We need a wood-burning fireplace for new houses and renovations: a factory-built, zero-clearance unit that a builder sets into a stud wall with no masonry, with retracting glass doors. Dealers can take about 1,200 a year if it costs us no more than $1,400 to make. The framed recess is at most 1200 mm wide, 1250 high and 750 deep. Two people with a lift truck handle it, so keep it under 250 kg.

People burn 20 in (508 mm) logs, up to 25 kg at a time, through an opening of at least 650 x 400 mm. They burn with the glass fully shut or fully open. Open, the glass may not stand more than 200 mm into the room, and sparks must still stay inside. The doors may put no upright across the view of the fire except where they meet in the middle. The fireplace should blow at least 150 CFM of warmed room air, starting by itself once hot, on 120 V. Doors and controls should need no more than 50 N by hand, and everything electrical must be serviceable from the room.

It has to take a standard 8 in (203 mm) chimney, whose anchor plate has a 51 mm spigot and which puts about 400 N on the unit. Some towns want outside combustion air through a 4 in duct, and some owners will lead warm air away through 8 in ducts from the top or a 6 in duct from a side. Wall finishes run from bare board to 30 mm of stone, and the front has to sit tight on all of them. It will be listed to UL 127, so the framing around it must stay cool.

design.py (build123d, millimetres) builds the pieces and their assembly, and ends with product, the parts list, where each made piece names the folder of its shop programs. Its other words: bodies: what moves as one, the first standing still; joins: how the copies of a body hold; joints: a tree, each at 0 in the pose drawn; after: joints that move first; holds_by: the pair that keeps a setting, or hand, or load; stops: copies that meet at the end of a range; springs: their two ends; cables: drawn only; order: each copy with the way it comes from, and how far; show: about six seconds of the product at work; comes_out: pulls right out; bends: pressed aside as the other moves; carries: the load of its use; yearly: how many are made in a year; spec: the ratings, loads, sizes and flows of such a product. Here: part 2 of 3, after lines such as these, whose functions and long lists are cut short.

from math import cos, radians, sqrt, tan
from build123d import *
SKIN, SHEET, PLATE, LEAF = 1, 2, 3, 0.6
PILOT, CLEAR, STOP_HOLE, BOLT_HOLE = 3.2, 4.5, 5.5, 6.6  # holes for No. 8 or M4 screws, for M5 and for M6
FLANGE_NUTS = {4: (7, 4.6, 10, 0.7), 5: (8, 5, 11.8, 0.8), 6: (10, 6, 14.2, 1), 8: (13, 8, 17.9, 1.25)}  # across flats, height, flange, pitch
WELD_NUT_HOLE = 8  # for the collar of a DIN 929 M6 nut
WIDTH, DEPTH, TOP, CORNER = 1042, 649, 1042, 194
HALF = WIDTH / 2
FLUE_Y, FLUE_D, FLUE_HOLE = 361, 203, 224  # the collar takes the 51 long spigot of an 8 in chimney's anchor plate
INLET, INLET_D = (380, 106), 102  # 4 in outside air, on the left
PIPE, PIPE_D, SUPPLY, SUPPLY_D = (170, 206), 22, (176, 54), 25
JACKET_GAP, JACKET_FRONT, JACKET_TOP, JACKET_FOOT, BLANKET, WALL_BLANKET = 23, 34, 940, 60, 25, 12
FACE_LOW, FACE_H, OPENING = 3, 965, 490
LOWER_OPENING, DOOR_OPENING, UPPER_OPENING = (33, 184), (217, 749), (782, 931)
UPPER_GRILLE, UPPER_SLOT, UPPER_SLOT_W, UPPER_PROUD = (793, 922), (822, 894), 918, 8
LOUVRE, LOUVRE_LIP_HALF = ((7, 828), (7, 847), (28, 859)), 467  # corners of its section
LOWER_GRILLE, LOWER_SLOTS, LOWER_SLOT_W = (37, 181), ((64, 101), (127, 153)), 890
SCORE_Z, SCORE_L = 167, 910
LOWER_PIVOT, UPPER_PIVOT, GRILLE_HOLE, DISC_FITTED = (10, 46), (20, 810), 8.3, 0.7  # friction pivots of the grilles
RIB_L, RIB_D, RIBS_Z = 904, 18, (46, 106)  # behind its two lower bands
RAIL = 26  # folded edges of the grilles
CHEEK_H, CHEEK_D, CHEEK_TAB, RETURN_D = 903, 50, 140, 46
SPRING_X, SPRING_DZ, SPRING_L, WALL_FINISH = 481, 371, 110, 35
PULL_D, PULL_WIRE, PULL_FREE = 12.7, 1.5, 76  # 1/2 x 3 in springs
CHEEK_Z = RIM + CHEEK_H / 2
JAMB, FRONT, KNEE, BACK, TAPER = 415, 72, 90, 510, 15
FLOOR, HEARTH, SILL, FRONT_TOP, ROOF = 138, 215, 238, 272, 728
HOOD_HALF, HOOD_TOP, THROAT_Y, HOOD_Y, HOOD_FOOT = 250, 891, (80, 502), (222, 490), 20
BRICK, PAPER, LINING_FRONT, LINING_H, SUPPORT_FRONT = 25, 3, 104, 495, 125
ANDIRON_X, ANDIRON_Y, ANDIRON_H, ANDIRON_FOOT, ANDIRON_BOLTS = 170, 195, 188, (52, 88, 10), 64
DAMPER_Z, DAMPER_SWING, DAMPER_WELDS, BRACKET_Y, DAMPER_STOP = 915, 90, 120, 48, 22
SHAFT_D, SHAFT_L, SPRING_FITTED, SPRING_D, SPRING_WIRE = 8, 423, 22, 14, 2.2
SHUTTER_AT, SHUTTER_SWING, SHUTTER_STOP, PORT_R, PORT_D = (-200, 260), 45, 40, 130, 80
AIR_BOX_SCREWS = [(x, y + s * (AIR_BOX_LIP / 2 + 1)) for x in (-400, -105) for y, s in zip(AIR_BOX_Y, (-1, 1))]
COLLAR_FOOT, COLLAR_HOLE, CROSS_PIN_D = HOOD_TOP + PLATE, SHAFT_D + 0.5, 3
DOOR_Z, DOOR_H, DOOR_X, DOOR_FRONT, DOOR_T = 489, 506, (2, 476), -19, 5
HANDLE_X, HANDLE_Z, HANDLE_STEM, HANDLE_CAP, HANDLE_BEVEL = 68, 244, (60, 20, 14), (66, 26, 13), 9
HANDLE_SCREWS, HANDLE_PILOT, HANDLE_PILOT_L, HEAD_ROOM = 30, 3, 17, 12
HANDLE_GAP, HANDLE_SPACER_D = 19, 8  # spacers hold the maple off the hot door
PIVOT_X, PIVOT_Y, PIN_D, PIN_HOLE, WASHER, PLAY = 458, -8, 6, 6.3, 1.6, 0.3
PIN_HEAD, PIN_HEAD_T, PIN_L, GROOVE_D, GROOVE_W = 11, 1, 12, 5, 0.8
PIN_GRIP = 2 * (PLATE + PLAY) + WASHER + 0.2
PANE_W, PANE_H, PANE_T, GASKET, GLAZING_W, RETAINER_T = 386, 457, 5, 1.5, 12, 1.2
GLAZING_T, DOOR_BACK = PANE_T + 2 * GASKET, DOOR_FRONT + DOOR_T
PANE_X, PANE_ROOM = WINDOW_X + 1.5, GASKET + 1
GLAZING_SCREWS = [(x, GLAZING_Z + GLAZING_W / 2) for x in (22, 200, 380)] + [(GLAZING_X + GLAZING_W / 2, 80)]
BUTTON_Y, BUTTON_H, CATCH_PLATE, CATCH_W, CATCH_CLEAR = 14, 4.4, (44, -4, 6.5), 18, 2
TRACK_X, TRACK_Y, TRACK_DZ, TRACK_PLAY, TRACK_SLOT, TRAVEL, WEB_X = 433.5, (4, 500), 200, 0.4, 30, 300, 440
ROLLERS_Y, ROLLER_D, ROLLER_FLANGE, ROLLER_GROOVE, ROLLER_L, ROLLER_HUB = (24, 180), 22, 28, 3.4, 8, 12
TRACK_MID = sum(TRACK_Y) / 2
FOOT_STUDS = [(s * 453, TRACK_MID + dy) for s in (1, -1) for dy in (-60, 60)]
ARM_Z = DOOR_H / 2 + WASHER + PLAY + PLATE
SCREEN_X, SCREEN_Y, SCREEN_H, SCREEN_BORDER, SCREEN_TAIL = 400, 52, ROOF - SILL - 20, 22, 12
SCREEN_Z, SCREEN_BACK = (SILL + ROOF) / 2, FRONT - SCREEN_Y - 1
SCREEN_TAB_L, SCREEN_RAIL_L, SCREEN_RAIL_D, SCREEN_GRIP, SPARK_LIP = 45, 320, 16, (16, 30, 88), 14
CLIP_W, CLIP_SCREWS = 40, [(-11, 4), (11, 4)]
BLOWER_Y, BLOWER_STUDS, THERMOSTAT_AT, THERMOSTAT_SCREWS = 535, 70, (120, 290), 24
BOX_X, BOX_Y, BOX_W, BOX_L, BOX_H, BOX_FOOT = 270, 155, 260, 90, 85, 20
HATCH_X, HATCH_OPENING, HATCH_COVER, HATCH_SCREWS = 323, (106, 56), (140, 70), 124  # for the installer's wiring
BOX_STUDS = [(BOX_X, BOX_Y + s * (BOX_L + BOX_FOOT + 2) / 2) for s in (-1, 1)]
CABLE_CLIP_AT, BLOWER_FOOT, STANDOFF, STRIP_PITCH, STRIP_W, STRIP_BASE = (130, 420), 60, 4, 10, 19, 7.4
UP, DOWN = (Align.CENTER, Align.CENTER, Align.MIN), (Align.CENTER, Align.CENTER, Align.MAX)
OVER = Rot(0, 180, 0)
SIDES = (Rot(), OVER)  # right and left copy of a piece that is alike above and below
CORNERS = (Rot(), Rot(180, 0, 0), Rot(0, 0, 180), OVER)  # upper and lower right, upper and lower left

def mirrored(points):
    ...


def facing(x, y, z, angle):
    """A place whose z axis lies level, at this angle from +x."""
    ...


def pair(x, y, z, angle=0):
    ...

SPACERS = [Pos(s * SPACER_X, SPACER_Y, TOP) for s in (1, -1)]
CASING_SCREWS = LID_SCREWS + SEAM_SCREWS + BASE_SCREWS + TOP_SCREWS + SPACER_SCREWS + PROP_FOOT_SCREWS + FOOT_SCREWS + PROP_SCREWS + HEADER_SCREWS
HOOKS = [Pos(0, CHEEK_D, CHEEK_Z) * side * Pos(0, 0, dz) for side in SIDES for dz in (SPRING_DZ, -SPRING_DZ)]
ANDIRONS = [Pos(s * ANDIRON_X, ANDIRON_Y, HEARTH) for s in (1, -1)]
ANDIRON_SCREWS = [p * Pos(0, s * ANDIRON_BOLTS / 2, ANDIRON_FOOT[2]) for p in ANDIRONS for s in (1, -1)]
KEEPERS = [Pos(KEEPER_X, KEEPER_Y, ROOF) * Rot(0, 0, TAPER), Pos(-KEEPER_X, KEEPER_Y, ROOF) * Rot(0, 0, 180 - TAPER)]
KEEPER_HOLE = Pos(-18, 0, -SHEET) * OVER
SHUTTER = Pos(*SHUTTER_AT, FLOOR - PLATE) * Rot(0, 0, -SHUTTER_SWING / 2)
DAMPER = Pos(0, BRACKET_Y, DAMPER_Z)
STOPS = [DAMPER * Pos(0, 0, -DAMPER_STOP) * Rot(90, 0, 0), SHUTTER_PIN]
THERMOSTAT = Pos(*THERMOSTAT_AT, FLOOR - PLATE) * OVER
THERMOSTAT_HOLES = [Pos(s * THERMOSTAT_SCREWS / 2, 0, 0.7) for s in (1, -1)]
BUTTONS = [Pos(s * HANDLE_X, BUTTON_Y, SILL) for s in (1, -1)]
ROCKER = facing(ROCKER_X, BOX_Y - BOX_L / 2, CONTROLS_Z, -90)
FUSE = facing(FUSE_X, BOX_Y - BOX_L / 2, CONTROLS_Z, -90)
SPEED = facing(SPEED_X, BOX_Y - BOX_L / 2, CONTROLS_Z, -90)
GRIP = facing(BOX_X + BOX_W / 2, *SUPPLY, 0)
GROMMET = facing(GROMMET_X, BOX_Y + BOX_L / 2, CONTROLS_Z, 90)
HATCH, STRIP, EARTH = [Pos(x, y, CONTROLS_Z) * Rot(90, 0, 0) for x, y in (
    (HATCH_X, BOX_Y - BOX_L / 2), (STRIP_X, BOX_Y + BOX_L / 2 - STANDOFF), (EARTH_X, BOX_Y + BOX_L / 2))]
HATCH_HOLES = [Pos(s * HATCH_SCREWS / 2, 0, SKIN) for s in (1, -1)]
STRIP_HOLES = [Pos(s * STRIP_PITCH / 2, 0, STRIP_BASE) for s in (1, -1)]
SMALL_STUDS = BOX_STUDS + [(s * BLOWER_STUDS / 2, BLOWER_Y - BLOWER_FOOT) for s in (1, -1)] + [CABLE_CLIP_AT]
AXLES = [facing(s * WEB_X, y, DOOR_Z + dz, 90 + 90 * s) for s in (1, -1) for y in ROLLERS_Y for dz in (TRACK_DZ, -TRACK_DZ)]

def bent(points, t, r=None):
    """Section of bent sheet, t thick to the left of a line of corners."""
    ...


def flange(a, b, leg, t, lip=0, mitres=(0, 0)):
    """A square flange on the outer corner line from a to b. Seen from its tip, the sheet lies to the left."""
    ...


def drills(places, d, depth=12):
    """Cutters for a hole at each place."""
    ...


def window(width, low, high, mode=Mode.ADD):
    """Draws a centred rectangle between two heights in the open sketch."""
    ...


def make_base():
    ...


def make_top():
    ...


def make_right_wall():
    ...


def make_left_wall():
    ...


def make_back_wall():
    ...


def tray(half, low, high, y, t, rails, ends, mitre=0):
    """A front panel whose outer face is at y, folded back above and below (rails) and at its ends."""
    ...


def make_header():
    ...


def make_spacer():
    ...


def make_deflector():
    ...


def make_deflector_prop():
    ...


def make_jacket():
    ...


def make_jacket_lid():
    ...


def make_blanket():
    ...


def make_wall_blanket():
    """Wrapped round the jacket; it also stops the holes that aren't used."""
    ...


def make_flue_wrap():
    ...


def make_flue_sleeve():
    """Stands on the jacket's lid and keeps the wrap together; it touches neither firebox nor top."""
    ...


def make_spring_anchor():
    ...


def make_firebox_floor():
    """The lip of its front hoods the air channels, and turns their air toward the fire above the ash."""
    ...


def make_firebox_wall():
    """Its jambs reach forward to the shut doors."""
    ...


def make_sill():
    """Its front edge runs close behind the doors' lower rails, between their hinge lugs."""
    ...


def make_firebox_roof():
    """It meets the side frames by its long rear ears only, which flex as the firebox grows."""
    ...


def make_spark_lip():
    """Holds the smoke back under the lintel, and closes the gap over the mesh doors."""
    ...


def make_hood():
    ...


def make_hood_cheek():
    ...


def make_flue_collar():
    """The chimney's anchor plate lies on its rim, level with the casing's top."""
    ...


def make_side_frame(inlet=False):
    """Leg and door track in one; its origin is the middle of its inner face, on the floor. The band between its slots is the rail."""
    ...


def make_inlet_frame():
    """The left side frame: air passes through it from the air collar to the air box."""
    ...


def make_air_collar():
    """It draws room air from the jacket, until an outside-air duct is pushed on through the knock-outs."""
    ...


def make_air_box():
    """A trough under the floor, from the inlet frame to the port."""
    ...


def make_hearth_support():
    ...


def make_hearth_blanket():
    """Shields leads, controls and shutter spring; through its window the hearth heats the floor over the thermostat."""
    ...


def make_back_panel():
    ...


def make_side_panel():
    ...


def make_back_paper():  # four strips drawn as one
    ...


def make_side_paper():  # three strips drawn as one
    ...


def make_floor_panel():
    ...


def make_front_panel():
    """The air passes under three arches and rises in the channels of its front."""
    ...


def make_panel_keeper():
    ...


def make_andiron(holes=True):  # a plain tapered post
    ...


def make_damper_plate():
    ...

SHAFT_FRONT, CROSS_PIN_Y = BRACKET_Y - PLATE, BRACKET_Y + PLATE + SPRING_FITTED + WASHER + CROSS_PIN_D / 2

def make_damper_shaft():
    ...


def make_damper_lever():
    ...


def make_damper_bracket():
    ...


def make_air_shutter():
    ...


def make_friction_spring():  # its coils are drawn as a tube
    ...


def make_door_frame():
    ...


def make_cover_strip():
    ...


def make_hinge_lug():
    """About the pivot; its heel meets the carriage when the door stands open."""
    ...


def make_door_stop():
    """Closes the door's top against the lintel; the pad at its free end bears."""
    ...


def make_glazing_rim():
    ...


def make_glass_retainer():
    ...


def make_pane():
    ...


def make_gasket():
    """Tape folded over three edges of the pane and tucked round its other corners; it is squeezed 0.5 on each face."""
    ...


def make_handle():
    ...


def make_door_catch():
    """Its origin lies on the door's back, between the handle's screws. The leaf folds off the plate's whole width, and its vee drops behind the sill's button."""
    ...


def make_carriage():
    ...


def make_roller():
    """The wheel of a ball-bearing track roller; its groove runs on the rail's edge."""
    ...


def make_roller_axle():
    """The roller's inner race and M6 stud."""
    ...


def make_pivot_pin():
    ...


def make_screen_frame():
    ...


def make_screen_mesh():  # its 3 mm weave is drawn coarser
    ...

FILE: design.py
def make_screen_handle():
    """It gets as hot as the screen: the loop takes a gloved hand or the poker."""
    width, depth, z = SCREEN_GRIP[0], SCREEN_GRIP[1], SCREEN_GRIP[2] / 2
    with BuildPart() as handle:
        with BuildSketch(Plane.YZ):
            add(bent([(0, -z - 22), (0, -z), (-depth, -z), (-depth, z), (0, z), (0, z + 22)], PLATE))
        extrude(amount=width / 2, both=True)
    return handle.part

def make_screen_clip():
    y, z = FRONT - 1 - PLATE, SCREEN_Z - SCREEN_H / 2 - SILL
    with BuildPart() as clip:
        with BuildSketch(Plane.YZ):
            add(bent([(-3, 0), (12, 0), (y - 7.5, z + 2.2), (y + 3, z - 1.4)], LEAF, 4 * LEAF))
        extrude(amount=CLIP_W / 2, both=True)
        add(drills(CLIP_SCREWS, CLEAR), mode=Mode.SUBTRACT)
    return clip.part


# Faceplate
def make_faceplate():
    with BuildPart() as face:
        with BuildSketch(Plane.XZ):
            window(WIDTH, FACE_LOW, FACE_LOW + FACE_H)
            for low, high in (LOWER_OPENING, DOOR_OPENING, UPPER_OPENING):
                window(2 * OPENING, low, high, Mode.SUBTRACT)
        extrude(amount=PLATE)
    return face.part


def make_face_cheek():
    x, y = OPENING + SHEET, CHEEK_D
    with BuildPart() as cheek:
        with BuildSketch(Plane.YZ.offset(OPENING)):
            Rectangle(y - 2 * SHEET, CHEEK_H, align=(Align.MIN, Align.CENTER))
        extrude(amount=SHEET)
        for s in (1, -1):
            z = s * SPRING_DZ
            add(flange((x, y, z + CHEEK_TAB / 2), (x, y, z - CHEEK_TAB / 2), (-22, 0, 0), SHEET))
            add(drills([facing(SPRING_X, y, z, 90)], 4), mode=Mode.SUBTRACT)
            add(drills([facing(x, at[0], s * (CHEEK_Z - at[1]), 0) for at in (LOWER_PIVOT, UPPER_PIVOT)], GRILLE_HOLE), mode=Mode.SUBTRACT)
    return cheek.part


def make_face_return():
    """Lines the door opening below and above, and bridges the wall finish."""
    with BuildPart() as strip:
        Box(2 * OPENING, RETURN_D, SHEET, align=(Align.CENTER, Align.MIN, Align.MIN))
    return strip.part


GRILLE_HALF = OPENING - WASHER


def make_upper_grille():
    """It tips forward, for the damper's lever and the upper springs."""
    with BuildPart() as grille:
        add(tray(GRILLE_HALF, *UPPER_GRILLE, -UPPER_PROUD, SHEET, RAIL, UPPER_PROUD + CHEEK_D - SHEET, mitre=14))
        add(drills(pair(GRILLE_HALF, *UPPER_PIVOT), GRILLE_HOLE), mode=Mode.SUBTRACT)
        with BuildSketch(Plane.XZ.offset(UPPER_PROUD)):
            window(UPPER_SLOT_W, *UPPER_SLOT)
        extrude(amount=-SHEET, mode=Mode.SUBTRACT)
    return grille.part


def make_louvre():
    with BuildPart() as louvre:
        with BuildSketch(Plane.YZ):
            add(bent(LOUVRE[::-1], SHEET))
        extrude(amount=GRILLE_HALF - SHEET, both=True)
        knee, slope = Vector(0, *LOUVRE[1]), Vector(0, *LOUVRE[2]) - Vector(0, *LOUVRE[1])
        with BuildSketch(Plane(knee + slope.normalized() * 2 * SHEET, x_dir=(1, 0, 0), z_dir=slope)):
            Rectangle(WIDTH, 80)
            Rectangle(2 * LOUVRE_LIP_HALF, 80, mode=Mode.SUBTRACT)
        extrude(amount=-30, mode=Mode.SUBTRACT)
    return louvre.part


def make_lower_grille():
    (low, high), x, y = LOWER_GRILLE, GRILLE_HALF, -PLATE
    leg, top = (0, CHEEK_D - SHEET - y, 0), high - 3 * SHEET
    with BuildPart() as grille:
        with BuildSketch(Plane.XZ.offset(-y)):
            window(2 * x - 4 * SHEET, low, high - 2 * SHEET)
            for slot in LOWER_SLOTS:
                window(LOWER_SLOT_W, *slot, Mode.SUBTRACT)
        extrude(amount=-SHEET)
        add(flange((6 - x, y, high), (x - 6, y, high), (0, RAIL, 0), SHEET))
        add(flange((x, y, top), (x, y, low), leg, SHEET, mitres=(0, 22)))
        add(flange((-x, y, low), (-x, y, top), leg, SHEET, mitres=(22, 0)))
        add(drills(pair(x, *LOWER_PIVOT), GRILLE_HOLE), mode=Mode.SUBTRACT)
        with Locations((0, y, SCORE_Z)):
            Box(SCORE_L, 0.6, 0.3, mode=Mode.SUBTRACT)
    return grille.part


def make_grille_rib():
    with BuildPart() as rib:
        Box(RIB_L, RIB_D, SHEET)
    return rib.part


def make_face_spring():  # coils and hooks are drawn as a tube
    return ring(PULL_D - 2 * PULL_WIRE, PULL_D, SPRING_L)


# Blower and controls
def make_control_box():
    x, y, z = BOX_W / 2, BOX_L / 2, SKIN + BOX_H
    with BuildPart() as box:
        with Locations((BOX_X, BOX_Y, z)):
            Box(BOX_W - 4 * SKIN, BOX_L - 4 * SKIN, SKIN, align=DOWN)
            for s in (1, -1):
                add(flange((s * (x - 3), -s * y, 0), (s * (3 - x), -s * y, 0), (0, 0, SKIN - BOX_H), SKIN, lip=-BOX_FOOT))
                add(flange((s * x, s * (y - 3), 0), (s * x, s * (3 - y), 0), (0, 0, 0.5 - BOX_H), SKIN))
        add([drills(BOX_STUDS, CLEAR), drills([SPEED], 10.3), drills([FUSE], 12.3), drills([GROMMET], 12)], mode=Mode.SUBTRACT)
        add([drills([STRIP * hole for hole in STRIP_HOLES], 4.2, 30), drills([EARTH], 4)], mode=Mode.SUBTRACT)
        add(drills([HATCH * hole for hole in HATCH_HOLES], PILOT), mode=Mode.SUBTRACT)
        with BuildSketch(Plane(HATCH)):
            RectangleRounded(*HATCH_OPENING, 6)
        extrude(amount=-SKIN, mode=Mode.SUBTRACT)
        with Locations(ROCKER):
            Box(19.2, 13, 6, mode=Mode.SUBTRACT)
        with BuildSketch(Plane(GRIP)):
            Circle(15.9 / 2)
            Rectangle(20, 14.3, mode=Mode.INTERSECT)
        extrude(amount=-SKIN, mode=Mode.SUBTRACT)
    return box.part


def make_box_cover():
    """Behind it, terminal strip and earth stud face the lower grille."""
    with BuildPart() as cover:
        with BuildSketch():
            RectangleRounded(*HATCH_COVER, 4)
        extrude(amount=SKIN)
        add(drills(HATCH_HOLES, CLEAR), mode=Mode.SUBTRACT)
    return cover.part


def make_blower():
    with BuildPart() as blower:
        with Locations((0, -20, 0)):
            Box(BLOWER_STUDS + 20, 100, 2, align=UP)  # foot
        with Locations((0, 0, 2)):
            Box(50, 60, 76, align=UP)  # motor
        with Locations(facing(0, 0, 52, 0)):
            Cylinder(20, 120)
        for s in (1, -1):
            with Locations(facing(s * 118, 0, 52, 0)):
                Cylinder(46, 130)  # scroll
            with Locations((s * 118, 30, 52)):
                Box(130, 32, 52, align=UP)
            with Locations((s * 118, 30, 84)):
                Box(127, 29, 20, align=UP, mode=Mode.SUBTRACT)  # outlet
            with Locations(facing(s * 183, 0, 52, 0)):
                Cylinder(34, 160, mode=Mode.SUBTRACT)  # inlet
            with Locations((s * 12, -34, 60)):
                Box(6.3, 8, 0.8)  # tab
        add(drills([(s * BLOWER_STUDS / 2, -BLOWER_FOOT) for s in (1, -1)], CLEAR), mode=Mode.SUBTRACT)
    return blower.part


def make_thermostat():
    with BuildPart() as thermostat:
        with BuildSketch():
            SlotCenterToCenter(THERMOSTAT_SCREWS, 8)
            Circle(10)
        extrude(amount=0.7)
        Cylinder(7.5, 11, align=UP)
        with GridLocations(12, 1, 2, 1):
            Box(0.8, 6.3, 20, align=UP)
        add(drills(THERMOSTAT_HOLES, 3.4), mode=Mode.SUBTRACT)
    return thermostat.part


def make_switch_body():
    with BuildPart() as body:
        Box(21, 15, 2, align=UP)
        Box(18.9, 12.7, 12.5, align=DOWN)
        with BuildSketch(Plane.XZ):  # snap wedges
            Polygon(*mirrored([(9.4, -8), (10.1, -2.9), (9.4, -0.8)]), align=None)
        extrude(amount=3, both=True)
        Box(16.9, 11.3, 9, mode=Mode.SUBTRACT)
        with Locations((0, 0, -12.5), (7, 0, -12.5)):
            Box(0.8, 4.8, 7.5, align=DOWN)
        add(drills([facing(0, 0, 1, 90)], 1.3, 12.2), mode=Mode.SUBTRACT)
    return body.part


def make_switch_rocker():
    with BuildPart() as rocker:
        with BuildSketch(Plane.XZ):
            Circle(8.3)
            Polygon((0, 1.3), (-8.3, 2.8), (-8.3, -2), (8.3, -2), (8.3, 2.8), align=None, mode=Mode.INTERSECT)
        extrude(amount=5.5, both=True)
        add(drills([facing(0, 0, 0, 90)], 1.2, 12.1))
    return rocker.part


def make_fuse_holder():
    with BuildPart() as holder:
        Cylinder(6, 30, align=DOWN)
        Cylinder(7.5, 2, align=UP)
        Cylinder(5.5, 8, align=UP)  # cap
        with Locations((0, 0, 8)):
            Box(1.2, 8, 3, mode=Mode.SUBTRACT)
        with Locations((0, -3.5, -30), (0, 3.5, -30)):
            Box(4.8, 0.5, 8, align=DOWN)
    return holder.part

def make_speed_control():
    with BuildPart() as control:
        with Locations((0, 0, -SKIN)):
            Box(38, 44, 26, align=DOWN)
            Cylinder(5, 8, align=UP)
        with Locations((0, -12, -27), (0, 12, -27)):
            Box(0.8, 6.3, 8, align=DOWN)
        Cylinder(3.03, 14, mode=Mode.SUBTRACT)
    return control.part

def make_speed_spindle():
    with BuildPart() as spindle:
        with Locations((0, 0, -7)):
            Cylinder(3, 27, align=UP)
        with Locations((0, 4.5, 8)):
            Box(6, 6, 12, align=UP, mode=Mode.SUBTRACT)
    return spindle.part


def make_speed_knob():
    with BuildPart() as knob:
        with BuildSketch():
            Circle(12.5)
            with PolarLocations(12.8, 12):
                Circle(1.5, mode=Mode.SUBTRACT)
        extrude(amount=17)
        with BuildSketch():
            Circle(3)
            with Locations((0, 4.5)):
                Rectangle(6, 6, mode=Mode.SUBTRACT)
        extrude(amount=12.5, mode=Mode.SUBTRACT)
    return knob.part


def make_terminal_strip():
    with BuildPart() as strip:
        Box(3 * STRIP_PITCH - 3, 5.6, 2.5, align=UP)
        with GridLocations(STRIP_PITCH, 1, 3, 1):
            Box(STRIP_PITCH - 1, STRIP_W, STRIP_BASE, align=UP)
            with GridLocations(1, 9.6, 1, 2):
                Cylinder(3.45, 15.5, align=UP)  # shafts of the clamp screws
            with Locations(facing(0, 0, 3.9, 90)):
                Cylinder(1.75, STRIP_W, mode=Mode.SUBTRACT)
        add(drills(STRIP_HOLES, 3.2, 2 * STRIP_BASE), mode=Mode.SUBTRACT)
    return strip.part


def make_cord_grip():
    with BuildPart() as grip:
        Cylinder(7.85, SKIN, align=DOWN)
        with Locations((0, 0, -SKIN)):
            Cone(7, 8.45, 11, align=DOWN)
        Box(20, 14.1, 30, mode=Mode.INTERSECT)
        Cylinder(9.45, 8, align=UP)
        Hole(4.6)
    return grip.part


def make_grommet(hole, bore):
    with BuildPart() as grommet:
        with Locations((0, 0, -SKIN / 2)):
            Cylinder(hole / 2 + 2, SKIN + 3)
        with Locations((0, 0, -SKIN)):
            add(ring(hole, hole + 5, SKIN), mode=Mode.SUBTRACT)
        Hole(bore / 2)
    return grommet.part


def make_cable_clip():
    with BuildPart() as clip:
        with BuildSketch(Plane.XZ):
            with Locations((-10.5, 0)):
                Rectangle(15.5, 2.4, align=Align.MIN)
                with Locations((0, 3.7)):
                    Circle(3.7)
                    Circle(2.5, mode=Mode.SUBTRACT)
        extrude(amount=5, both=True)
        Hole(2.2)
    return clip.part


def make_earth_tag():
    with BuildPart() as tag:
        Cylinder(4, 0.8, align=UP)
        Box(14, 4, 0.8, align=(Align.MIN, Align.CENTER, Align.MIN))
        with Locations(facing(14, 0, 2.2, 0)):
            Cylinder(2.2, 10)
        Hole(2.15)
    return tag.part


# Standard parts
def ring(bore, outside, height):
    with BuildPart() as part:
        Cylinder(outside / 2, height, align=UP)
        Hole(bore / 2)
    return part.part


def make_screw(d, length, head, height, kind="pan"):
    with BuildPart() as screw:
        with BuildSketch():
            RegularPolygon(head / 2, 6, major_radius=False) if kind == "hex" else Circle(head / 2)
        extrude(amount=height)
        if kind in ("pan", "button"):
            fillet(screw.edges().group_by(Axis.Z)[-1], height * (0.5 if kind == "pan" else 0.85))
        if kind != "hex":
            with BuildSketch(Plane.XY.offset(height)):
                RegularPolygon(0.36 * d, 4 if kind == "pan" else 6)
            extrude(amount=-height / 2, mode=Mode.SUBTRACT)
        Cylinder(d / 2, length, align=DOWN)
    return screw.part


def make_shoulder_screw(length):
    with BuildPart() as screw:
        with Locations((0, 0, length)):
            add(make_screw(8, length, 13, 5.5, "cap"))
        Cylinder(3, 11, align=DOWN)
    return screw.part


def make_nut(d, flats, height):
    with BuildPart() as nut:
        with BuildSketch():
            RegularPolygon(flats / 2, 6, major_radius=False)
            Circle(d / 2, mode=Mode.SUBTRACT)
        extrude(amount=height)
    return nut.part


def make_weld_nut():
    with BuildPart() as nut:
        add(make_nut(6, 11, 5))
        with Locations(OVER):
            add(ring(6, WELD_NUT_HOLE - 0.2, 0.6))
    return nut.part


def make_flange_nut(d):  # its teeth are left off
    flats, height, flange_d, _ = FLANGE_NUTS[d]
    with BuildPart() as nut:
        add([make_nut(d, flats, height), ring(d, flange_d, 1)])
    return nut.part


def make_disc_spring():
    """DIN 2093 B 16, drawn unloaded."""
    with BuildPart() as disc:
        with BuildSketch(Plane.XZ):
            Polygon((8, 0), (8, 0.6), (4.1, 1.05), (4.1, 0.45), align=None)
        revolve(axis=Axis.Z)
    return disc.part


def make_stud(d, length):
    with BuildPart() as stud:
        Cylinder(d / 2, length, align=UP)
    return stud.part


def make_clip():
    with BuildPart() as clip:
        add(ring(GROOVE_D, 11, 0.7))
        Box(6, 4.1, 2, align=(Align.MIN, Align.CENTER, Align.CENTER), mode=Mode.SUBTRACT)
    return clip.part


if __name__ == "__main__":
    here, doors, screens = Location(), Pos(0, 0, DOOR_Z), Pos(0, 0, SCREEN_Z)
    lining_z, on_lid = Pos(0, 0, HEARTH + LINING_H / 2), Pos(0, FLUE_Y, JACKET_TOP)
    forward, backward = Rot(90, 0, 0), Rot(-90, 0, 0)
    behind_plate = Pos(0, 0, -PLATE) * OVER
    ends = (Rot(), Rot(180, 0, 0))
    door_pins = [Pos(s * PIVOT_X, PIVOT_Y, DOOR_Z) * end * Pos(0, 0, ARM_Z) for s in (1, -1) for end in ends]
    screen_pins = [Pos(s * SCREEN_X, SCREEN_Y, SCREEN_Z) * end * Pos(0, 0, (ROOF - SILL) / 2 + PLATE) for s in (1, -1) for end in ends]
    pins = door_pins + screen_pins
    pivots = pair(OPENING + SHEET, *LOWER_PIVOT) + pair(OPENING + SHEET, *UPPER_PIVOT)
    panes = [doors * side * Pos(PANE_X, DOOR_BACK + GLAZING_T / 2, 0) for side in SIDES]
    glazing = [facing(s * x, DOOR_BACK + GLAZING_T + RETAINER_T, DOOR_Z + e * z, 90) for s in (1, -1) for e in (1, -1) for x, z in GLAZING_SCREWS]
    screen_axes = [screens * side * Pos(SCREEN_X, SCREEN_Y, 0) for side in SIDES]

    sheet_screw, handle_screw = make_screw(4.2, 9.5, 8, 3.5), make_screw(4.2, 19 + HANDLE_GAP, 8, 3.5)
    glazing_screw, weld_nut = make_screw(4, 8, 8, 3.1), make_weld_nut()
    m4_nut, m6_nut, m6_washer, m8_washer = make_flange_nut(4), make_flange_nut(6), ring(6.4, 12, WASHER), ring(8.4, 16, WASHER)
    pin, clip, roller, axle = make_pivot_pin(), make_clip(), make_roller(), make_roller_axle()
    lug, rim, retainer, anchor = make_hinge_lug(), make_glazing_rim(), make_glass_retainer(), make_spring_anchor()
    screen_mesh, friction_spring = make_screen_mesh(), make_friction_spring()

    assembly = Compound(children=[
        here * make_base(),  # Base-1
        here * make_top(),  # Top-1
        here * make_right_wall(),  # Right wall-1
        here * make_left_wall(),  # Left wall-1
        here * make_back_wall(),  # Back wall-1
        here * make_header(),  # Header-1
        *[place * make_spacer() for place in SPACERS],  # Spacer
        here * make_deflector(),  # Deflector-1
        here * make_deflector_prop(),  # Deflector prop-1
        here * make_jacket(),  # Jacket-1
        here * make_jacket_lid(),  # Jacket lid-1
        Pos(0, 0, JACKET_TOP) * make_blanket(),  # Blanket-1
        Pos(0, 0, SKIN) * make_wall_blanket(),  # Wall blanket-1
        on_lid * make_flue_wrap(),  # Flue wrap-1
        on_lid * make_flue_sleeve(),  # Flue sleeve-1
        *[place * Pos(HALF - JACKET_GAP - SKIN, SPRING_L, 0) * anchor for place in HOOKS],  # Spring anchor
        *[place * sheet_screw for place in CASING_SCREWS],  # Casing screw
        *[Pos(x, y, 0) * make_stud(5, 12) for x, y in FOOT_STUDS],  # Foot stud
        *[Pos(x, y, 2 * SKIN + PLATE) * make_flange_nut(5) for x, y in FOOT_STUDS],  # Foot nut
        here * make_firebox_floor(),  # Firebox floor-1
        here * make_firebox_wall(),  # Firebox wall-1
        here * make_firebox_roof(),  # Firebox roof-1
        here * make_sill(),  # Sill-1
        Pos(0, FRONT + PLATE / 2, ROOF) * make_spark_lip(),  # Spark lip-1
        here * make_hood(),  # Hood-1
        *[Pos(s * (HOOD_HALF + PLATE / 2), 0, 0) * make_hood_cheek() for s in (1, -1)],  # Hood cheek
        Pos(0, FLUE_Y, COLLAR_FOOT) * make_flue_collar(),  # Flue collar-1
        Pos(TRACK_X, TRACK_MID, 0) * make_side_frame(),  # Side frame-1
        Pos(-TRACK_X, TRACK_MID, 0) * Rot(0, 0, 180) * make_inlet_frame(),  # Inlet frame-1
        facing(-TRACK_X - PLATE, *INLET, 180) * make_air_collar(),  # Air collar-1
        here * make_air_box(),  # Air box-1
        *[Pos(x, y, FLOOR - PLATE - SKIN) * OVER * make_screw(4, 6, 8, 3.1) for x, y in AIR_BOX_SCREWS],  # Air box screw
        Pos(0, 0, FLOOR) * make_hearth_blanket(),  # Hearth blanket-1
        here * make_hearth_support(),  # Hearth support-1
        Pos(0, BACK - PAPER / 2, FLOOR) * make_back_paper(),  # Back paper-1
        *[lining_z * side * make_side_paper() for side in SIDES],  # Side paper
        lining_z * make_back_panel(),  # Back panel-1
        *[lining_z * side * make_side_panel() for side in SIDES],  # Side panel
        Pos(0, 0, HEARTH) * make_floor_panel(),  # Floor panel-1
        Pos(0, LINING_FRONT - 0.5 - BRICK / 2, FLOOR) * make_front_panel(),  # Front panel-1
        *[place * make_panel_keeper() for place in KEEPERS],  # Panel keeper
        *[place * make_andiron() for place in ANDIRONS],  # Andiron
        *[place * make_screw(6, 20, 10, 4, "hex") for place in ANDIRON_SCREWS],  # Andiron bolt
        *[place * KEEPER_HOLE * make_screw(6, 10, 10, 4, "hex") for place in KEEPERS],  # Keeper bolt
        *[place * Pos(0, 0, -ANDIRON_FOOT[2]) * behind_plate * weld_nut for place in ANDIRON_SCREWS],  # Weld nut
        *[place * KEEPER_HOLE * Pos(0, 0, -SHEET) * behind_plate * weld_nut for place in KEEPERS],  # Weld nut
        DAMPER * make_damper_bracket(),  # Damper bracket-1
        Pos(0, SHAFT_FRONT, DAMPER_Z) * make_damper_shaft(),  # Damper shaft-1
        DAMPER * Rot(0, -DAMPER_SWING / 2, 0) * forward * make_damper_lever(),  # Damper lever-1
        Pos(0, FLUE_Y, DAMPER_Z + SHAFT_D / 2) * make_damper_plate(),  # Damper plate-1
        DAMPER * Pos(0, PLATE, 0) * backward * friction_spring,  # Friction spring-1
        DAMPER * Pos(0, PLATE + SPRING_FITTED, 0) * backward * m8_washer,  # Damper washer-1
        Pos(0, CROSS_PIN_Y, DAMPER_Z - 8) * ring(1.8, CROSS_PIN_D, 16),  # Cross pin-1
        SHUTTER * make_air_shutter(),  # Air shutter-1
        SHUTTER * OVER * make_shoulder_screw(PLATE + SPRING_FITTED),  # Shutter pivot-1
        SHUTTER * OVER * Pos(0, 0, PLATE) * friction_spring,  # Friction spring-2
        SHUTTER * Pos(0, 0, PLATE) * m6_nut,  # Shutter nut-1
        *[place * make_screw(5, 10, 8.5, 5, "cap") for place in STOPS],  # Stop screw
        *[place * behind_plate * make_flange_nut(5) for place in STOPS],  # Stop nut
        *[doors * side * make_carriage() for side in SIDES],  # Carriage
        *[place * axle for place in AXLES],  # Roller axle
        *[place * Pos(0, 0, WEB_X - TRACK_X - PLATE / 2) * roller for place in AXLES],  # Roller
        *[place * behind_plate * m6_nut for place in AXLES],  # Roller nut
        *[Pos(0, DOOR_FRONT + DOOR_T / 2, DOOR_Z) * turn * make_door_frame() for turn in CORNERS[::2]],  # Door frame
        Pos(0, DOOR_FRONT - SHEET / 2, DOOR_Z) * make_cover_strip(),  # Cover strip-1
        *[doors * side * Pos(PIVOT_X, PIVOT_Y, e * (DOOR_H - PLATE) / 2) * lug for side in SIDES for e in (1, -1)],  # Hinge lug
        *[Pos(0, 0, DOOR_Z + (DOOR_H - PLATE) / 2) * side * make_door_stop() for side in SIDES],  # Door stop
        *[Pos(0, DOOR_BACK + GLAZING_T / 2, DOOR_Z) * turn * rim for turn in CORNERS],  # Glazing rim
        *[place * make_pane() for place in panes],  # Pane
        *[place * make_gasket() for place in panes],  # Gasket
        *[Pos(0, DOOR_BACK + GLAZING_T + RETAINER_T / 2, DOOR_Z) * turn * retainer for turn in CORNERS],  # Glass retainer
        *[place * glazing_screw for place in glazing],  # Glazing screw
        *[Pos(s * HANDLE_X + e * HANDLE_SCREWS / 2, DOOR_FRONT, HANDLE_Z) * forward * ring(CLEAR, HANDLE_SPACER_D, HANDLE_GAP) for s in (1, -1) for e in (1, -1)],  # Handle spacer
        *[Pos(s * HANDLE_X, DOOR_FRONT - HANDLE_GAP, HANDLE_Z) * forward * make_handle() for s in (1, -1)],  # Handle
        *[Pos(s * HANDLE_X, DOOR_BACK, HANDLE_Z) * make_door_catch() for s in (1, -1)],  # Door catch
        *[facing(s * HANDLE_X + e * HANDLE_SCREWS / 2, DOOR_BACK + LEAF, HANDLE_Z, 90) * handle_screw for s in (1, -1) for e in (1, -1)],  # Handle screw
        *[place * make_screw(8, 12, 14, BUTTON_H, "button") for place in BUTTONS],  # Catch button
        *[place * behind_plate * make_flange_nut(8) for place in BUTTONS],  # Button nut
        *[place * pin for place in pins],  # Pivot pin
        *[place * Pos(0, 0, -PLATE - WASHER - PLAY / 2) * m6_washer for place in pins],  # Pivot washer
        *[place * Pos(0, 0, -PIN_GRIP - 0.72) * Rot(0, 0, turn) * clip for place, turn in zip(pins, (-90, 90) * 2 + (90, -90) * 2)],  # Pivot clip
        *[place * make_screen_frame() for place in screen_axes],  # Screen frame
        *[place * Pos(6 - SCREEN_X / 2, SCREEN_BACK, 0) * backward * screen_mesh for place in screen_axes],  # Screen mesh
        *[Pos(s * (DOOR_X[0] + SCREEN_BORDER / 2), SCREEN_Y + SCREEN_BACK - PLATE, SCREEN_Z) * make_screen_handle() for s in (1, -1)],  # Screen handle
        Pos(0, 0, SILL) * make_screen_clip(),  # Screen clip-1
        *[Pos(x, y, SILL + LEAF) * make_screw(4, 10, 8, 3.1) for x, y in CLIP_SCREWS],  # Clip screw
        *[Pos(x, y, SILL) * behind_plate * m4_nut for x, y in CLIP_SCREWS],  # Clip nut
        here * make_faceplate(),  # Faceplate-1
        *[Pos(0, 0, CHEEK_Z) * side * make_face_cheek() for side in SIDES],  # Face cheek
        *[Pos(0, 0, z) * make_face_return() for z in (DOOR_OPENING[0] - SHEET, DOOR_OPENING[1])],  # Face return
        here * make_upper_grille(),  # Upper grille-1
        here * make_louvre(),  # Louvre-1
        here * make_lower_grille(),  # Lower grille-1
        *[Pos(0, SHEET - PLATE + RIB_D / 2, z) * make_grille_rib() for z in RIBS_Z],  # Grille rib
        *[place * make_screw(8, 20, 14, 4.4, "button") for place in pivots],  # Grille screw
        *[place * Pos(0, 0, -SHEET - WASHER) * m8_washer for place in pivots],  # Grille washer
        *[place * Pos(0, 0, -2 * SHEET - WASHER) * OVER * make_disc_spring() for place in pivots],  # Disc spring
        *[place * Pos(0, 0, -2 * SHEET - WASHER - DISC_FITTED) * OVER * make_nut(8, 13, 8) for place in pivots],  # Grille nut
        *[place * Pos(SPRING_X, 0, 0) * backward * make_face_spring() for place in HOOKS],  # Face spring
        Pos(0, BLOWER_Y, SKIN) * make_blower(),  # Blower-1
        THERMOSTAT * make_thermostat(),  # Thermostat-1
        *[THERMOSTAT * hole * make_screw(3, 4, 5.6, 2.4) for hole in THERMOSTAT_HOLES],  # Thermostat screw
        here * make_control_box(),  # Control box-1

        HATCH * make_box_cover(),  # Box cover-1
        *[HATCH * hole * sheet_screw for hole in HATCH_HOLES],  # Cover screw
        ROCKER * make_switch_body(),  # Switch body-1
        ROCKER * Pos(0, 0, 1) * Rot(0, -10, 0) * make_switch_rocker(),  # Switch rocker-1
        FUSE * make_fuse_holder(),  # Fuse holder-1
        FUSE * Pos(0, 0, -SKIN) * OVER * make_nut(12, 18, 6),  # Fuse nut-1

        SPEED * make_speed_control(),  # Speed control-1
        SPEED * make_speed_spindle(),  # Speed spindle-1
        SPEED * make_nut(10, 16, 5),  # Speed nut-1
        SPEED * Pos(0, 0, 8) * make_speed_knob(),  # Speed knob-1
        STRIP * make_terminal_strip(),  # Terminal strip-1
        *[STRIP * Pos(hole.position.X, 0, -STANDOFF) * ring(2.5, 4.2, STANDOFF) for hole in STRIP_HOLES],  # Strip standoff
        *[STRIP * hole * make_screw(2.5, 12, 4.5, 2.5, "cap") for hole in STRIP_HOLES],  # Strip screw
        GRIP * make_cord_grip(),  # Cord grip-1
        GROMMET * make_grommet(12, 8),  # Box grommet-1
        *[facing(HALF - inset, *SUPPLY, 0) * make_grommet(SUPPLY_D, 19) for inset in (SKIN, JACKET_GAP)],  # Supply grommet
        EARTH * Pos(0, 0, SKIN) * make_earth_tag(),  # Earth tag-1
        Pos(*CABLE_CLIP_AT, SKIN) * make_cable_clip(),  # Cable clip-1
        *[Pos(x, y, 0) * make_stud(4, 10) for x, y in SMALL_STUDS],  # Small stud
        EARTH * make_stud(4, 10),  # Small stud-6
        *[Pos(x, y, SKIN + t) * m4_nut for (x, y), t in zip(SMALL_STUDS, (SKIN, SKIN, 2, 2, 2.4))],  # Small nut
        EARTH * Pos(0, 0, SKIN + 0.8) * m4_nut,  # Small nut-6
    ])


def made(material, finish, *names, **more):
    return {name: {"folder": name.lower().replace(" ", "_"), "material": material, "finish": finish, **more} for name in names}


def bought(name, material, finish, **more):
    return {"bought": name, "material": material, "finish": finish, **more}


def thread(d, pitch, start, end, male=False):
    return [{"male": male, "d": d, "pitch": pitch, "from": [0, 0, start], "to": [0, 0, end]}]


def flange_nuts(d, *names):
    _, height, _, pitch = FLANGE_NUTS[d]
    return dict.fromkeys(names, bought(f"serrated flange nut M{d}, class 8, zinc plated", "steel, class 8", ZINC, threads=thread(d, pitch, 0, height)))


def copies(name, count, start=1):
    return [f"{name}-{n}" for n in range(start, start + count)]


def half(side, **counts):
    """The right (0) or left (1) share of the copies, counted for one side."""
    return [c for name, n in counts.items() for c in copies(name.replace("_", " "), n, 1 + side * n)]


def put(names, way=None, travel=40, **more):
    names = [names] if isinstance(names, str) else names
    return {"put": names, **({"from": list(way), "travel": travel} if way else {}), **more}


def drive(name, places, start=1, travel=15):
    """Screws go in along their own axes; those that point alike share a step."""
    ways = {}
    for copy, place in zip(copies(name, len(places), start), places):
        ways.setdefault(tuple(round(v, 4) for v in place.z_axis.direction), []).append(copy)
    return [put(names, way, travel) for way, names in ways.items()]


def casing(places):
    return drive("Casing screw", places, 1 + next(i for i, p in enumerate(CASING_SCREWS) if p is places[0]))


def pinned(first):
    """Washers, pins and clips of one door."""
    upper, lower = first, first + 1
    return [put(copies("Pivot washer", 2, first), AHEAD), put(f"Pivot pin-{upper}", path=[[0, 0, 40], [0, -100, 0]]),
            put(f"Pivot pin-{lower}", path=[[0, 0, -40], [0, -100, 0]]),
            *[put(f"Pivot clip-{n}", (0, 1, 0) if first < 5 else AHEAD, 12) for n in (upper, lower)]]


def tipped(name, at, axis, angle, lift=85):
    """A tall panel is tipped, lifted over the hearth's front and drawn out."""
    return put(name, turn={"at": at, "axis": axis, "angle": angle}, path=[[0, 0, lift], [0, -700, 0]])


def wire(colour, *points, d=2.4, sheath="silicone rubber"):  # insulated push-on receptacles and slack are left off
    return {"d": d, "finish": f"{colour} {sheath}", "through": [["body", list(at), list(way)] for at, way in points]}


def spot(place, x, y, z):
    return tuple((place * Pos(x, y, z)).position)


ABOVE, BELOW, AHEAD, BEHIND, RIGHT, LEFT = (0, 0, 1), (0, 0, -1), (0, -1, 0), (0, 1, 0), (1, 0, 0), (-1, 0, 0)
HANDS = [(0, 1, "right"), (1, -1, "left")]
BLACK, ZINC = "#46484c paint", "zinc steel"  # the paint is silicone stove paint for 650 C
REFRACTORY = bought("cast refractory panel, 25 thick, 1200 C", "refractory concrete", "#c9b99b paint")
INSULATION = bought("ceramic-fibre paper, 3 thick", "ceramic-fibre felt", "white felt")
SWITCH = bought("snap-in rocker switch, one pole, 250 V 10 A", "pa66", "black plastic")
ROLLER = "grooved track roller 28 x 8 with M6 stud, ball bearing for 300 C"
FRAMES = ["Side frame-1", "Inlet frame-1"]
SPEED_CONTROL = "fan speed control with off position, 120 V 3 A"
CORD_END, WAY_OUT = spot(GRIP, 0, 0, -14), spot(GROMMET, 0, 0, 0)
CLIPPED = ((CABLE_CLIP_AT[0] - 10.5, CABLE_CLIP_AT[1], SKIN + 3.7), BEHIND)
LIVE_IN, NEUTRAL_IN, LIVE_OUT, NEUTRAL_OUT = [spot(STRIP, s * STRIP_PITCH, e * STRIP_W / 2, 3.9) for e in (1, -1) for s in (-1, 1)]
MOTOR_TABS = [(s * 12, BLOWER_Y - 38, SKIN + 60) for s in (1, -1)]

product = {
    "name": "Zero-clearance wood fireplace with retracting glass doors",
    "yearly": 1200,
    "pieces": {
        **made("galvanised steel DX51D", ZINC, "Base", "Top", "Right wall", "Left wall", "Back wall", "Header", "Spacer", "Deflector",
               "Deflector prop", "Jacket", "Jacket lid", "Flue sleeve", "Spring anchor", "Air box", "Control box", "Box cover"),
        **made("mild steel S235", BLACK, "Firebox floor", "Firebox wall", "Firebox roof", "Sill", "Hood", "Hood cheek", "Flue collar",
               "Side frame", "Inlet frame", "Air collar", "Hearth support", "Panel keeper", "Damper bracket", "Damper shaft", "Damper lever",
               "Damper plate", "Air shutter", "Door frame", "Cover strip", "Door stop", "Glazing rim", "Screen frame", "Screen handle",
               "Spark lip", "Faceplate"),
        **made("structural steel S355", BLACK, "Carriage", "Hinge lug"),  # S355MC, the grade for tight cold bends
        **made("steel DC01", BLACK, "Glass retainer", "Face cheek", "Face return", "Upper grille", "Louvre", "Lower grille", "Grille rib"),
        **made("stainless spring steel 301", "stainless steel", "Door catch", "Screen clip", flexible=True),
        **made("stainless steel 304", "stainless steel", "Friction spring", "Face spring"),
        **made("stainless steel 303", "stainless steel", "Pivot pin"),
        **made("cast iron", BLACK, "Andiron"),
        **made("maple", "black paint", "Handle"),
        "Back panel": {**REFRACTORY, "grams": 14800}, "Side panel": {**REFRACTORY, "grams": 9500},
        "Floor panel": {**REFRACTORY, "grams": 11900}, "Front panel": {**REFRACTORY, "grams": 3000},
        "Back paper": {**INSULATION, "grams": 180}, "Side paper": {**INSULATION, "grams": 110},
        "Blanket": bought("mineral-wool blanket, 25 thick", "mineral-wool felt", "white felt", grams=1200),
        "Hearth blanket": bought("ceramic-fibre blanket, 38 thick, 1260 C", "ceramic-fibre felt", "white felt", grams=900),
        "Wall blanket": bought("mineral-wool blanket, 12 thick", "mineral-wool felt", "white felt", grams=2000),
        "Flue wrap": bought("ceramic-fibre blanket, 25 thick, 1260 C", "ceramic-fibre felt", "white felt", grams=230),
        "Pane": bought("glass-ceramic pane 386 x 457 x 5, 760 C", "glass", "clear", grams=2250),
        "Gasket": bought("adhesive woven glass-fibre gasket tape", "glass-fibre felt", "black felt", grams=30),
        "Screen mesh": bought("steel spark mesh, 3 mm weave, 392 x 456", "mild steel", BLACK),
        "Blower": bought("twin-wheel blower 120 V 75 W, 176 CFM, thermally protected", "zinc steel", ZINC, grams=2200),
        "Thermostat": bought("bimetal disc thermostat, 50 C, closes when hot, 10 A", "phenolic", "black plastic", grams=6),
        "Switch body": SWITCH, "Switch rocker": SWITCH,
        "Speed control": bought(SPEED_CONTROL, "phenolic", "black plastic", grams=50, threads=thread(10, 0.75, 0, 7, male=True)),
        "Speed spindle": bought(SPEED_CONTROL, "pa66", "white plastic"),
        "Speed knob": bought("fluted push-on knob, 25 across", "abs", "black plastic"),
        "Terminal strip": bought("three-way terminal strip, 4 mm2, 450 V 32 A", "pa6", "white plastic"),  # tubes and screws left off
        "Fuse holder": bought("panel fuse holder with a 5 x 20 slow fuse, 2 A 250 V", "phenolic", "black plastic", threads=thread(12, 1, -1, -10, male=True)),
        "Cable clip": bought("nylon loop clip for a 5 mm bundle, M4 hole", "pa6", "black plastic"),
        "Cord grip": bought("snap-in strain relief for a 9 mm cable", "pa6", "black plastic"),
        "Box grommet": bought("cable grommet, 12 hole, 8 bore, 1 mm panel", "rubber", "black rubber"),
        "Supply grommet": bought("cable grommet, 25 hole, 19 bore, 1 mm panel", "rubber", "black rubber"),
        "Earth tag": bought("crimp ring terminal M4, 1.5-2.5 mm2", "copper", "tin"),
        "Roller": bought(ROLLER, "hardened bearing steel", "steel"),
        "Roller axle": bought(ROLLER, "hardened bearing steel", "steel", threads=thread(6, 1, -2, -11, male=True)),
        "Shutter pivot": bought("shoulder screw 8 x 25, M6, ISO 7379, 12.9", "alloy steel 12.9", "blackened steel", threads=thread(6, 1, -2.6, -11, male=True)),
        "Cross pin": bought("slotted spring pin ISO 8752 3 x 16", "spring steel", "blackened steel"),
        "Handle spacer": bought("plain round spacer, 4.5 bore, 8 outside, 19 long", "stainless steel 304", "stainless steel"),
        "Disc spring": bought("disc spring DIN 2093 B, 16 x 8.2 x 0.6, 410 N", "spring steel 51CrV4", "blackened steel", flexible=True),
        "Weld nut": bought("hexagon weld nut M6, DIN 929", "mild steel", BLACK, threads=thread(6, 1, 0, 5)),
        **flange_nuts(4, "Small nut", "Clip nut"), **flange_nuts(5, "Foot nut", "Stop nut"),
        **flange_nuts(6, "Roller nut", "Shutter nut"), **flange_nuts(8, "Button nut"),
        "Grille nut": bought("all-metal lock nut M8, ISO 7042, class 8, zinc plated", "steel, class 8", ZINC, threads=thread(8, 1.25, 0, 8)),
        "Andiron bolt": bought("ISO4017 M6x20", "stainless steel 304", "stainless steel"),
        "Keeper bolt": bought("ISO4017 M6x10", "stainless steel 304", "stainless steel"),
        **{name: {"bought": size} for name, size in {
            "Casing screw": "TAPPING 4.2x9.5", "Handle screw": "TAPPING 4.2x38", "Glazing screw": "ISO7045 M4x8", "Clip screw": "ISO7045 M4x10",
            "Thermostat screw": "ISO7045 M3x4", "Strip screw": "ISO4762 M2.5x12", "Stop screw": "ISO4762 M5x10", "Catch button": "ISO7380 M8x12",
            "Cover screw": "TAPPING 4.2x9.5", "Air box screw": "ISO7045 M4x6",
            "Grille screw": "ISO7380 M8x20", "Foot stud": "STUD M5x12", "Small stud": "STUD M4x10", "Strip standoff": "STANDOFF M2.5x4",
            "Speed nut": "ISO4035 M10x0.75", "Fuse nut": "ISO4035 M12x1",
            "Pivot washer": "ISO7089 M6", "Grille washer": "ISO7089 M8", "Damper washer": "ISO7089 M8", "Pivot clip": "DIN6799 5"}.items()},
    },
    "bodies": {
        "body": ["Base-1"],
        **{f"{hand} carriage": half(i, Carriage=1, Roller_axle=4, Roller_nut=4, Pivot_pin=2, Pivot_washer=2, Pivot_clip=2) for i, s, hand in HANDS},
        **{f"roller {n}": [f"Roller-{n}"] for n in range(1, 9)},
        **{f"{hand} door": half(i, Door_frame=1, Hinge_lug=2, Door_stop=1, Glazing_rim=2, Pane=1, Gasket=1, Glass_retainer=2, Glazing_screw=8,
                                Handle=1, Handle_spacer=2, Door_catch=1, Handle_screw=2) + ["Cover strip-1"] * (s > 0) for i, s, hand in HANDS},
        **{f"{hand} screen": half(i, Screen_frame=1, Screen_mesh=1, Screen_handle=1) for i, s, hand in HANDS},
        "damper": ["Damper shaft-1", "Damper lever-1", "Damper plate-1", "Cross pin-1", "Damper washer-1"],
        "shutter": ["Air shutter-1"],
        "faceplate": ["Faceplate-1", *half(0, Face_cheek=2, Face_return=2, Grille_screw=4, Grille_washer=4, Disc_spring=4, Grille_nut=4)],
        "upper grille": ["Upper grille-1", "Louvre-1"],
        "lower grille": ["Lower grille-1", *copies("Grille rib", 2)],
        "rocker": ["Switch rocker-1"],
        "knob": ["Speed spindle-1", "Speed knob-1"],
    },
    "joins": [
        # MIG welds
        *[["Firebox wall-1", other, "weld"] for other in ("Firebox floor-1", "Firebox roof-1", "Sill-1")],
        *[["Hood-1", other, "weld"] for other in ("Firebox roof-1", "Flue collar-1", *copies("Hood cheek", 2))],
        *[["Firebox roof-1", other, "weld"] for other in ("Damper bracket-1", "Spark lip-1", *copies("Hood cheek", 2), *FRAMES)],
        *[["Firebox floor-1", other, "weld"] for other in ("Sill-1", *FRAMES)], ["Inlet frame-1", "Air collar-1", "weld"],
        ["Damper shaft-1", "Damper lever-1", "weld"], ["Damper shaft-1", "Damper plate-1", "weld"],
        ["Door frame-1", "Cover strip-1", "weld"], ["Upper grille-1", "Louvre-1", "weld"],
        *[[f"Door frame-{i + 1}", other, "weld"] for i in (0, 1) for other in half(i, Hinge_lug=2, Door_stop=1, Glazing_rim=2)],
        *[[cheek, other, "weld"] for cheek in copies("Face cheek", 2) for other in ("Faceplate-1", *copies("Face return", 2))],
        *[["Faceplate-1", strip, "weld"] for strip in copies("Face return", 2)],
        *[["Lower grille-1", rib, "weld"] for rib in copies("Grille rib", 2)],
        # Spot and projection welds
        *[["Hearth support-1", nut, "weld"] for nut in copies("Weld nut", 4)], *[["Firebox roof-1", nut, "weld"] for nut in copies("Weld nut", 2, 5)],
        *[[f"Screen frame-{i + 1}", other, "weld"] for i in (0, 1) for other in half(i, Screen_mesh=1, Screen_handle=1)],
        *[["Jacket-1", anchor, "weld"] for anchor in copies("Spring anchor", 4)],
        # Self-clinching parts
        *[["Base-1", stud, "press"] for stud in half(0, Foot_stud=4, Small_stud=5)],
        *[["Control box-1", other, "press"] for other in ("Small stud-6", *copies("Strip standoff", 2))],
        # Other joins
        ["Damper shaft-1", "Cross pin-1", "press"], ["Speed spindle-1", "Speed knob-1", "press"],  # both grip by their own spring
        *[[f"Pane-{n}", f"Gasket-{n}", "glue"] for n in (1, 2)],  # self-adhesive; rims and retainers shut the pane in
        *[["Control box-1", other, "snap"] for other in ("Switch body-1", "Cord grip-1", "Box grommet-1")],
        ["Right wall-1", "Supply grommet-1", "snap"], ["Jacket-1", "Supply grommet-2", "snap"],
        *[[f"Pivot pin-{n}", f"Pivot clip-{n}", "snap"] for n in range(1, 9)],
        *[[piece, "Jacket lid-1", "rests"] for piece in ("Blanket-1", "Flue wrap-1", "Flue sleeve-1")], ["Wall blanket-1", "Base-1", "rests"],
        ["Hearth support-1", "Firebox floor-1", "rests"], ["Front panel-1", "Firebox floor-1", "rests"],
        ["Back paper-1", "Firebox floor-1", "rests"], ["Hearth blanket-1", "Firebox floor-1", "rests"],
        *[[panel, "Hearth support-1", "rests"] for panel in half(0, Floor_panel=1, Back_panel=1, Side_panel=2, Side_paper=2)],
    ],
    "joints": [
        *[joint for i, s, hand in HANDS for joint in (
            {"name": f"{hand} track", "type": "slide", "on": "body", "moves": f"{hand} carriage", "at": [s * WEB_X, ROLLERS_Y[0], DOOR_Z],
             "axis": BEHIND, "range": [0, TRAVEL], "after": {"right swing": 90, f"{hand} swing": 90}},
            {"name": f"{hand} swing", "type": "hinge", "on": f"{hand} carriage", "moves": f"{hand} door", "at": [s * PIVOT_X, PIVOT_Y, DOOR_Z],
             "axis": [0, 0, s], "range": [0, 90], "holds_by": half(i, Door_catch=1, Catch_button=1), **({"after": {"right swing": 90}} if s < 0 else {})},
            {"name": f"{hand} mesh", "type": "hinge", "on": "body", "moves": f"{hand} screen", "at": [s * SCREEN_X, SCREEN_Y, SCREEN_Z],
             "axis": [0, 0, s], "range": [0, 90], "after": {"right swing": 90, "left swing": 90}, "holds_by": ["Screen clip-1", f"Screen frame-{i + 1}"]})],
        *[{"name": f"roller {n}", "type": "hinge", "on": f"{HANDS[n > 4][2]} carriage", "moves": f"roller {n}", "at": spot(place, 0, 0, 0), "axis": RIGHT}
          for n, place in enumerate(AXLES, 1)],
        {"name": "damper", "type": "hinge", "on": "body", "moves": "damper", "at": [0, BRACKET_Y, DAMPER_Z], "axis": BEHIND,
         "range": [0, DAMPER_SWING], "holds_by": ["Damper lever-1", "Damper bracket-1"]},
        {"name": "air", "type": "hinge", "on": "body", "moves": "shutter", "at": spot(SHUTTER, 0, 0, 0), "axis": ABOVE,
         "range": [0, SHUTTER_SWING], "holds_by": ["Air shutter-1", "Firebox floor-1"]},
        {"name": "wall finish", "type": "slide", "on": "body", "moves": "faceplate", "at": [0, 0, CHEEK_Z], "axis": AHEAD,
         "range": [0, WALL_FINISH], "comes_out": True},  # it pulls right out only once its springs are unhooked
        {"name": "grille", "type": "hinge", "on": "faceplate", "moves": "lower grille", "at": [0, *LOWER_PIVOT], "axis": RIGHT,
         "range": [0, 90], "holds_by": ["Disc spring-1", "Lower grille-1"]},  # the pivot nuts set the friction
        {"name": "outlet", "type": "hinge", "on": "faceplate", "moves": "upper grille", "at": [0, *UPPER_PIVOT], "axis": RIGHT,
         "range": [0, 90], "holds_by": ["Disc spring-3", "Upper grille-1"]},
        {"name": "bypass", "type": "hinge", "on": "body", "moves": "rocker", "at": spot(ROCKER, 0, 0, 1), "axis": RIGHT, "range": [0, 20]},
        {"name": "speed", "type": "hinge", "on": "body", "moves": "knob", "at": spot(SPEED, 0, 0, 0), "axis": BEHIND, "range": [0, 270]},
    ],
    "stops": [
        *[{"joint": f"{hand} {joint}", "at": at, "between": between} for i, s, hand in HANDS for joint, at, between in (
            ("swing", 0, [f"Door stop-{i + 1}", "Firebox roof-1"]), ("swing", 90, [f"Hinge lug-{2 * i + 1}", f"Carriage-{i + 1}"]),
            ("track", 0, [f"Roller-{4 * i + 1}", FRAMES[i]]), ("track", TRAVEL, [f"Roller-{4 * i + 3}", FRAMES[i]]),
            ("mesh", 0, [f"Screen mesh-{i + 1}", "Firebox floor-1"]), ("mesh", 90, [f"Screen frame-{i + 1}", "Firebox wall-1"]))],
        *[{"joint": "damper", "at": at, "between": ["Damper lever-1", "Stop screw-1"]} for at in (0, DAMPER_SWING)],
        *[{"joint": "air", "at": at, "between": ["Air shutter-1", "Stop screw-2"]} for at in (0, SHUTTER_SWING)],
        {"joint": "wall finish", "at": 0, "between": ["Faceplate-1", "Header-1"]},
        *[{"joint": joint, "at": at, "between": [grille, other]} for joint, grille in (("grille", "Lower grille-1"), ("outlet", "Upper grille-1"))
          for at, other in ((0, "Face cheek-1"), (90, "Faceplate-1"))],
    ],
    "bends": [pairing for n in (1, 2) for pairing in ([f"Door catch-{n}", f"Catch button-{n}"], ["Screen clip-1", f"Screen frame-{n}"])],
    "springs": [
        {"copy": "Friction spring-1", "from": ["body", spot(DAMPER, 0, PLATE, 0)], "to": ["damper", spot(DAMPER, 0, PLATE + SPRING_FITTED, 0)]},
        {"copy": "Friction spring-2", "from": ["body", spot(SHUTTER, 0, 0, -PLATE - SPRING_FITTED)], "to": ["shutter", spot(SHUTTER, 0, 0, -PLATE)]},
        *[{"copy": copy, "from": ["faceplate", spot(place, SPRING_X, 0, 0)], "to": ["body", spot(place, SPRING_X, SPRING_L, 0)]}
          for copy, place in zip(copies("Face spring", 4), HOOKS)],
    ],
    "cables": [
        wire("white", ((HALF, *SUPPLY), LEFT), (spot(GRIP, 0, 0, 8), LEFT), (CORD_END, LEFT), d=9, sheath="plastic"),  # the house's fixed wiring; no plug
        wire("black", (CORD_END, LEFT), (LIVE_IN, BELOW)),
        wire("white", (CORD_END, LEFT), (NEUTRAL_IN, BELOW)),
        wire("green", (CORD_END, LEFT), (spot(EARTH, 19, 0, SKIN + 2.2), LEFT)),
        wire("black", (LIVE_OUT, BELOW), (spot(FUSE, 0, -3.5, -38), AHEAD)),
        wire("black", (spot(FUSE, 0, 3.5, -38), BEHIND), (spot(SPEED, 0, 12, -35), AHEAD)),
        wire("black", (spot(SPEED, 0, -12, -35), BEHIND), (spot(ROCKER, 0, 0, -20), AHEAD)),
        wire("black", (spot(ROCKER, 0, 0, -20), BEHIND), (WAY_OUT, BEHIND), (spot(THERMOSTAT, -6, 0, 20), ABOVE)),
        wire("red", (spot(THERMOSTAT, 6, 0, 20), BELOW), CLIPPED, (MOTOR_TABS[0], BEHIND)),
        wire("red", (spot(ROCKER, 7, 0, -20), BEHIND), (WAY_OUT, BEHIND), CLIPPED, (MOTOR_TABS[0], BEHIND)),
        wire("white", (NEUTRAL_OUT, BELOW), (WAY_OUT, BEHIND), CLIPPED, (MOTOR_TABS[1], BEHIND)),
    ],
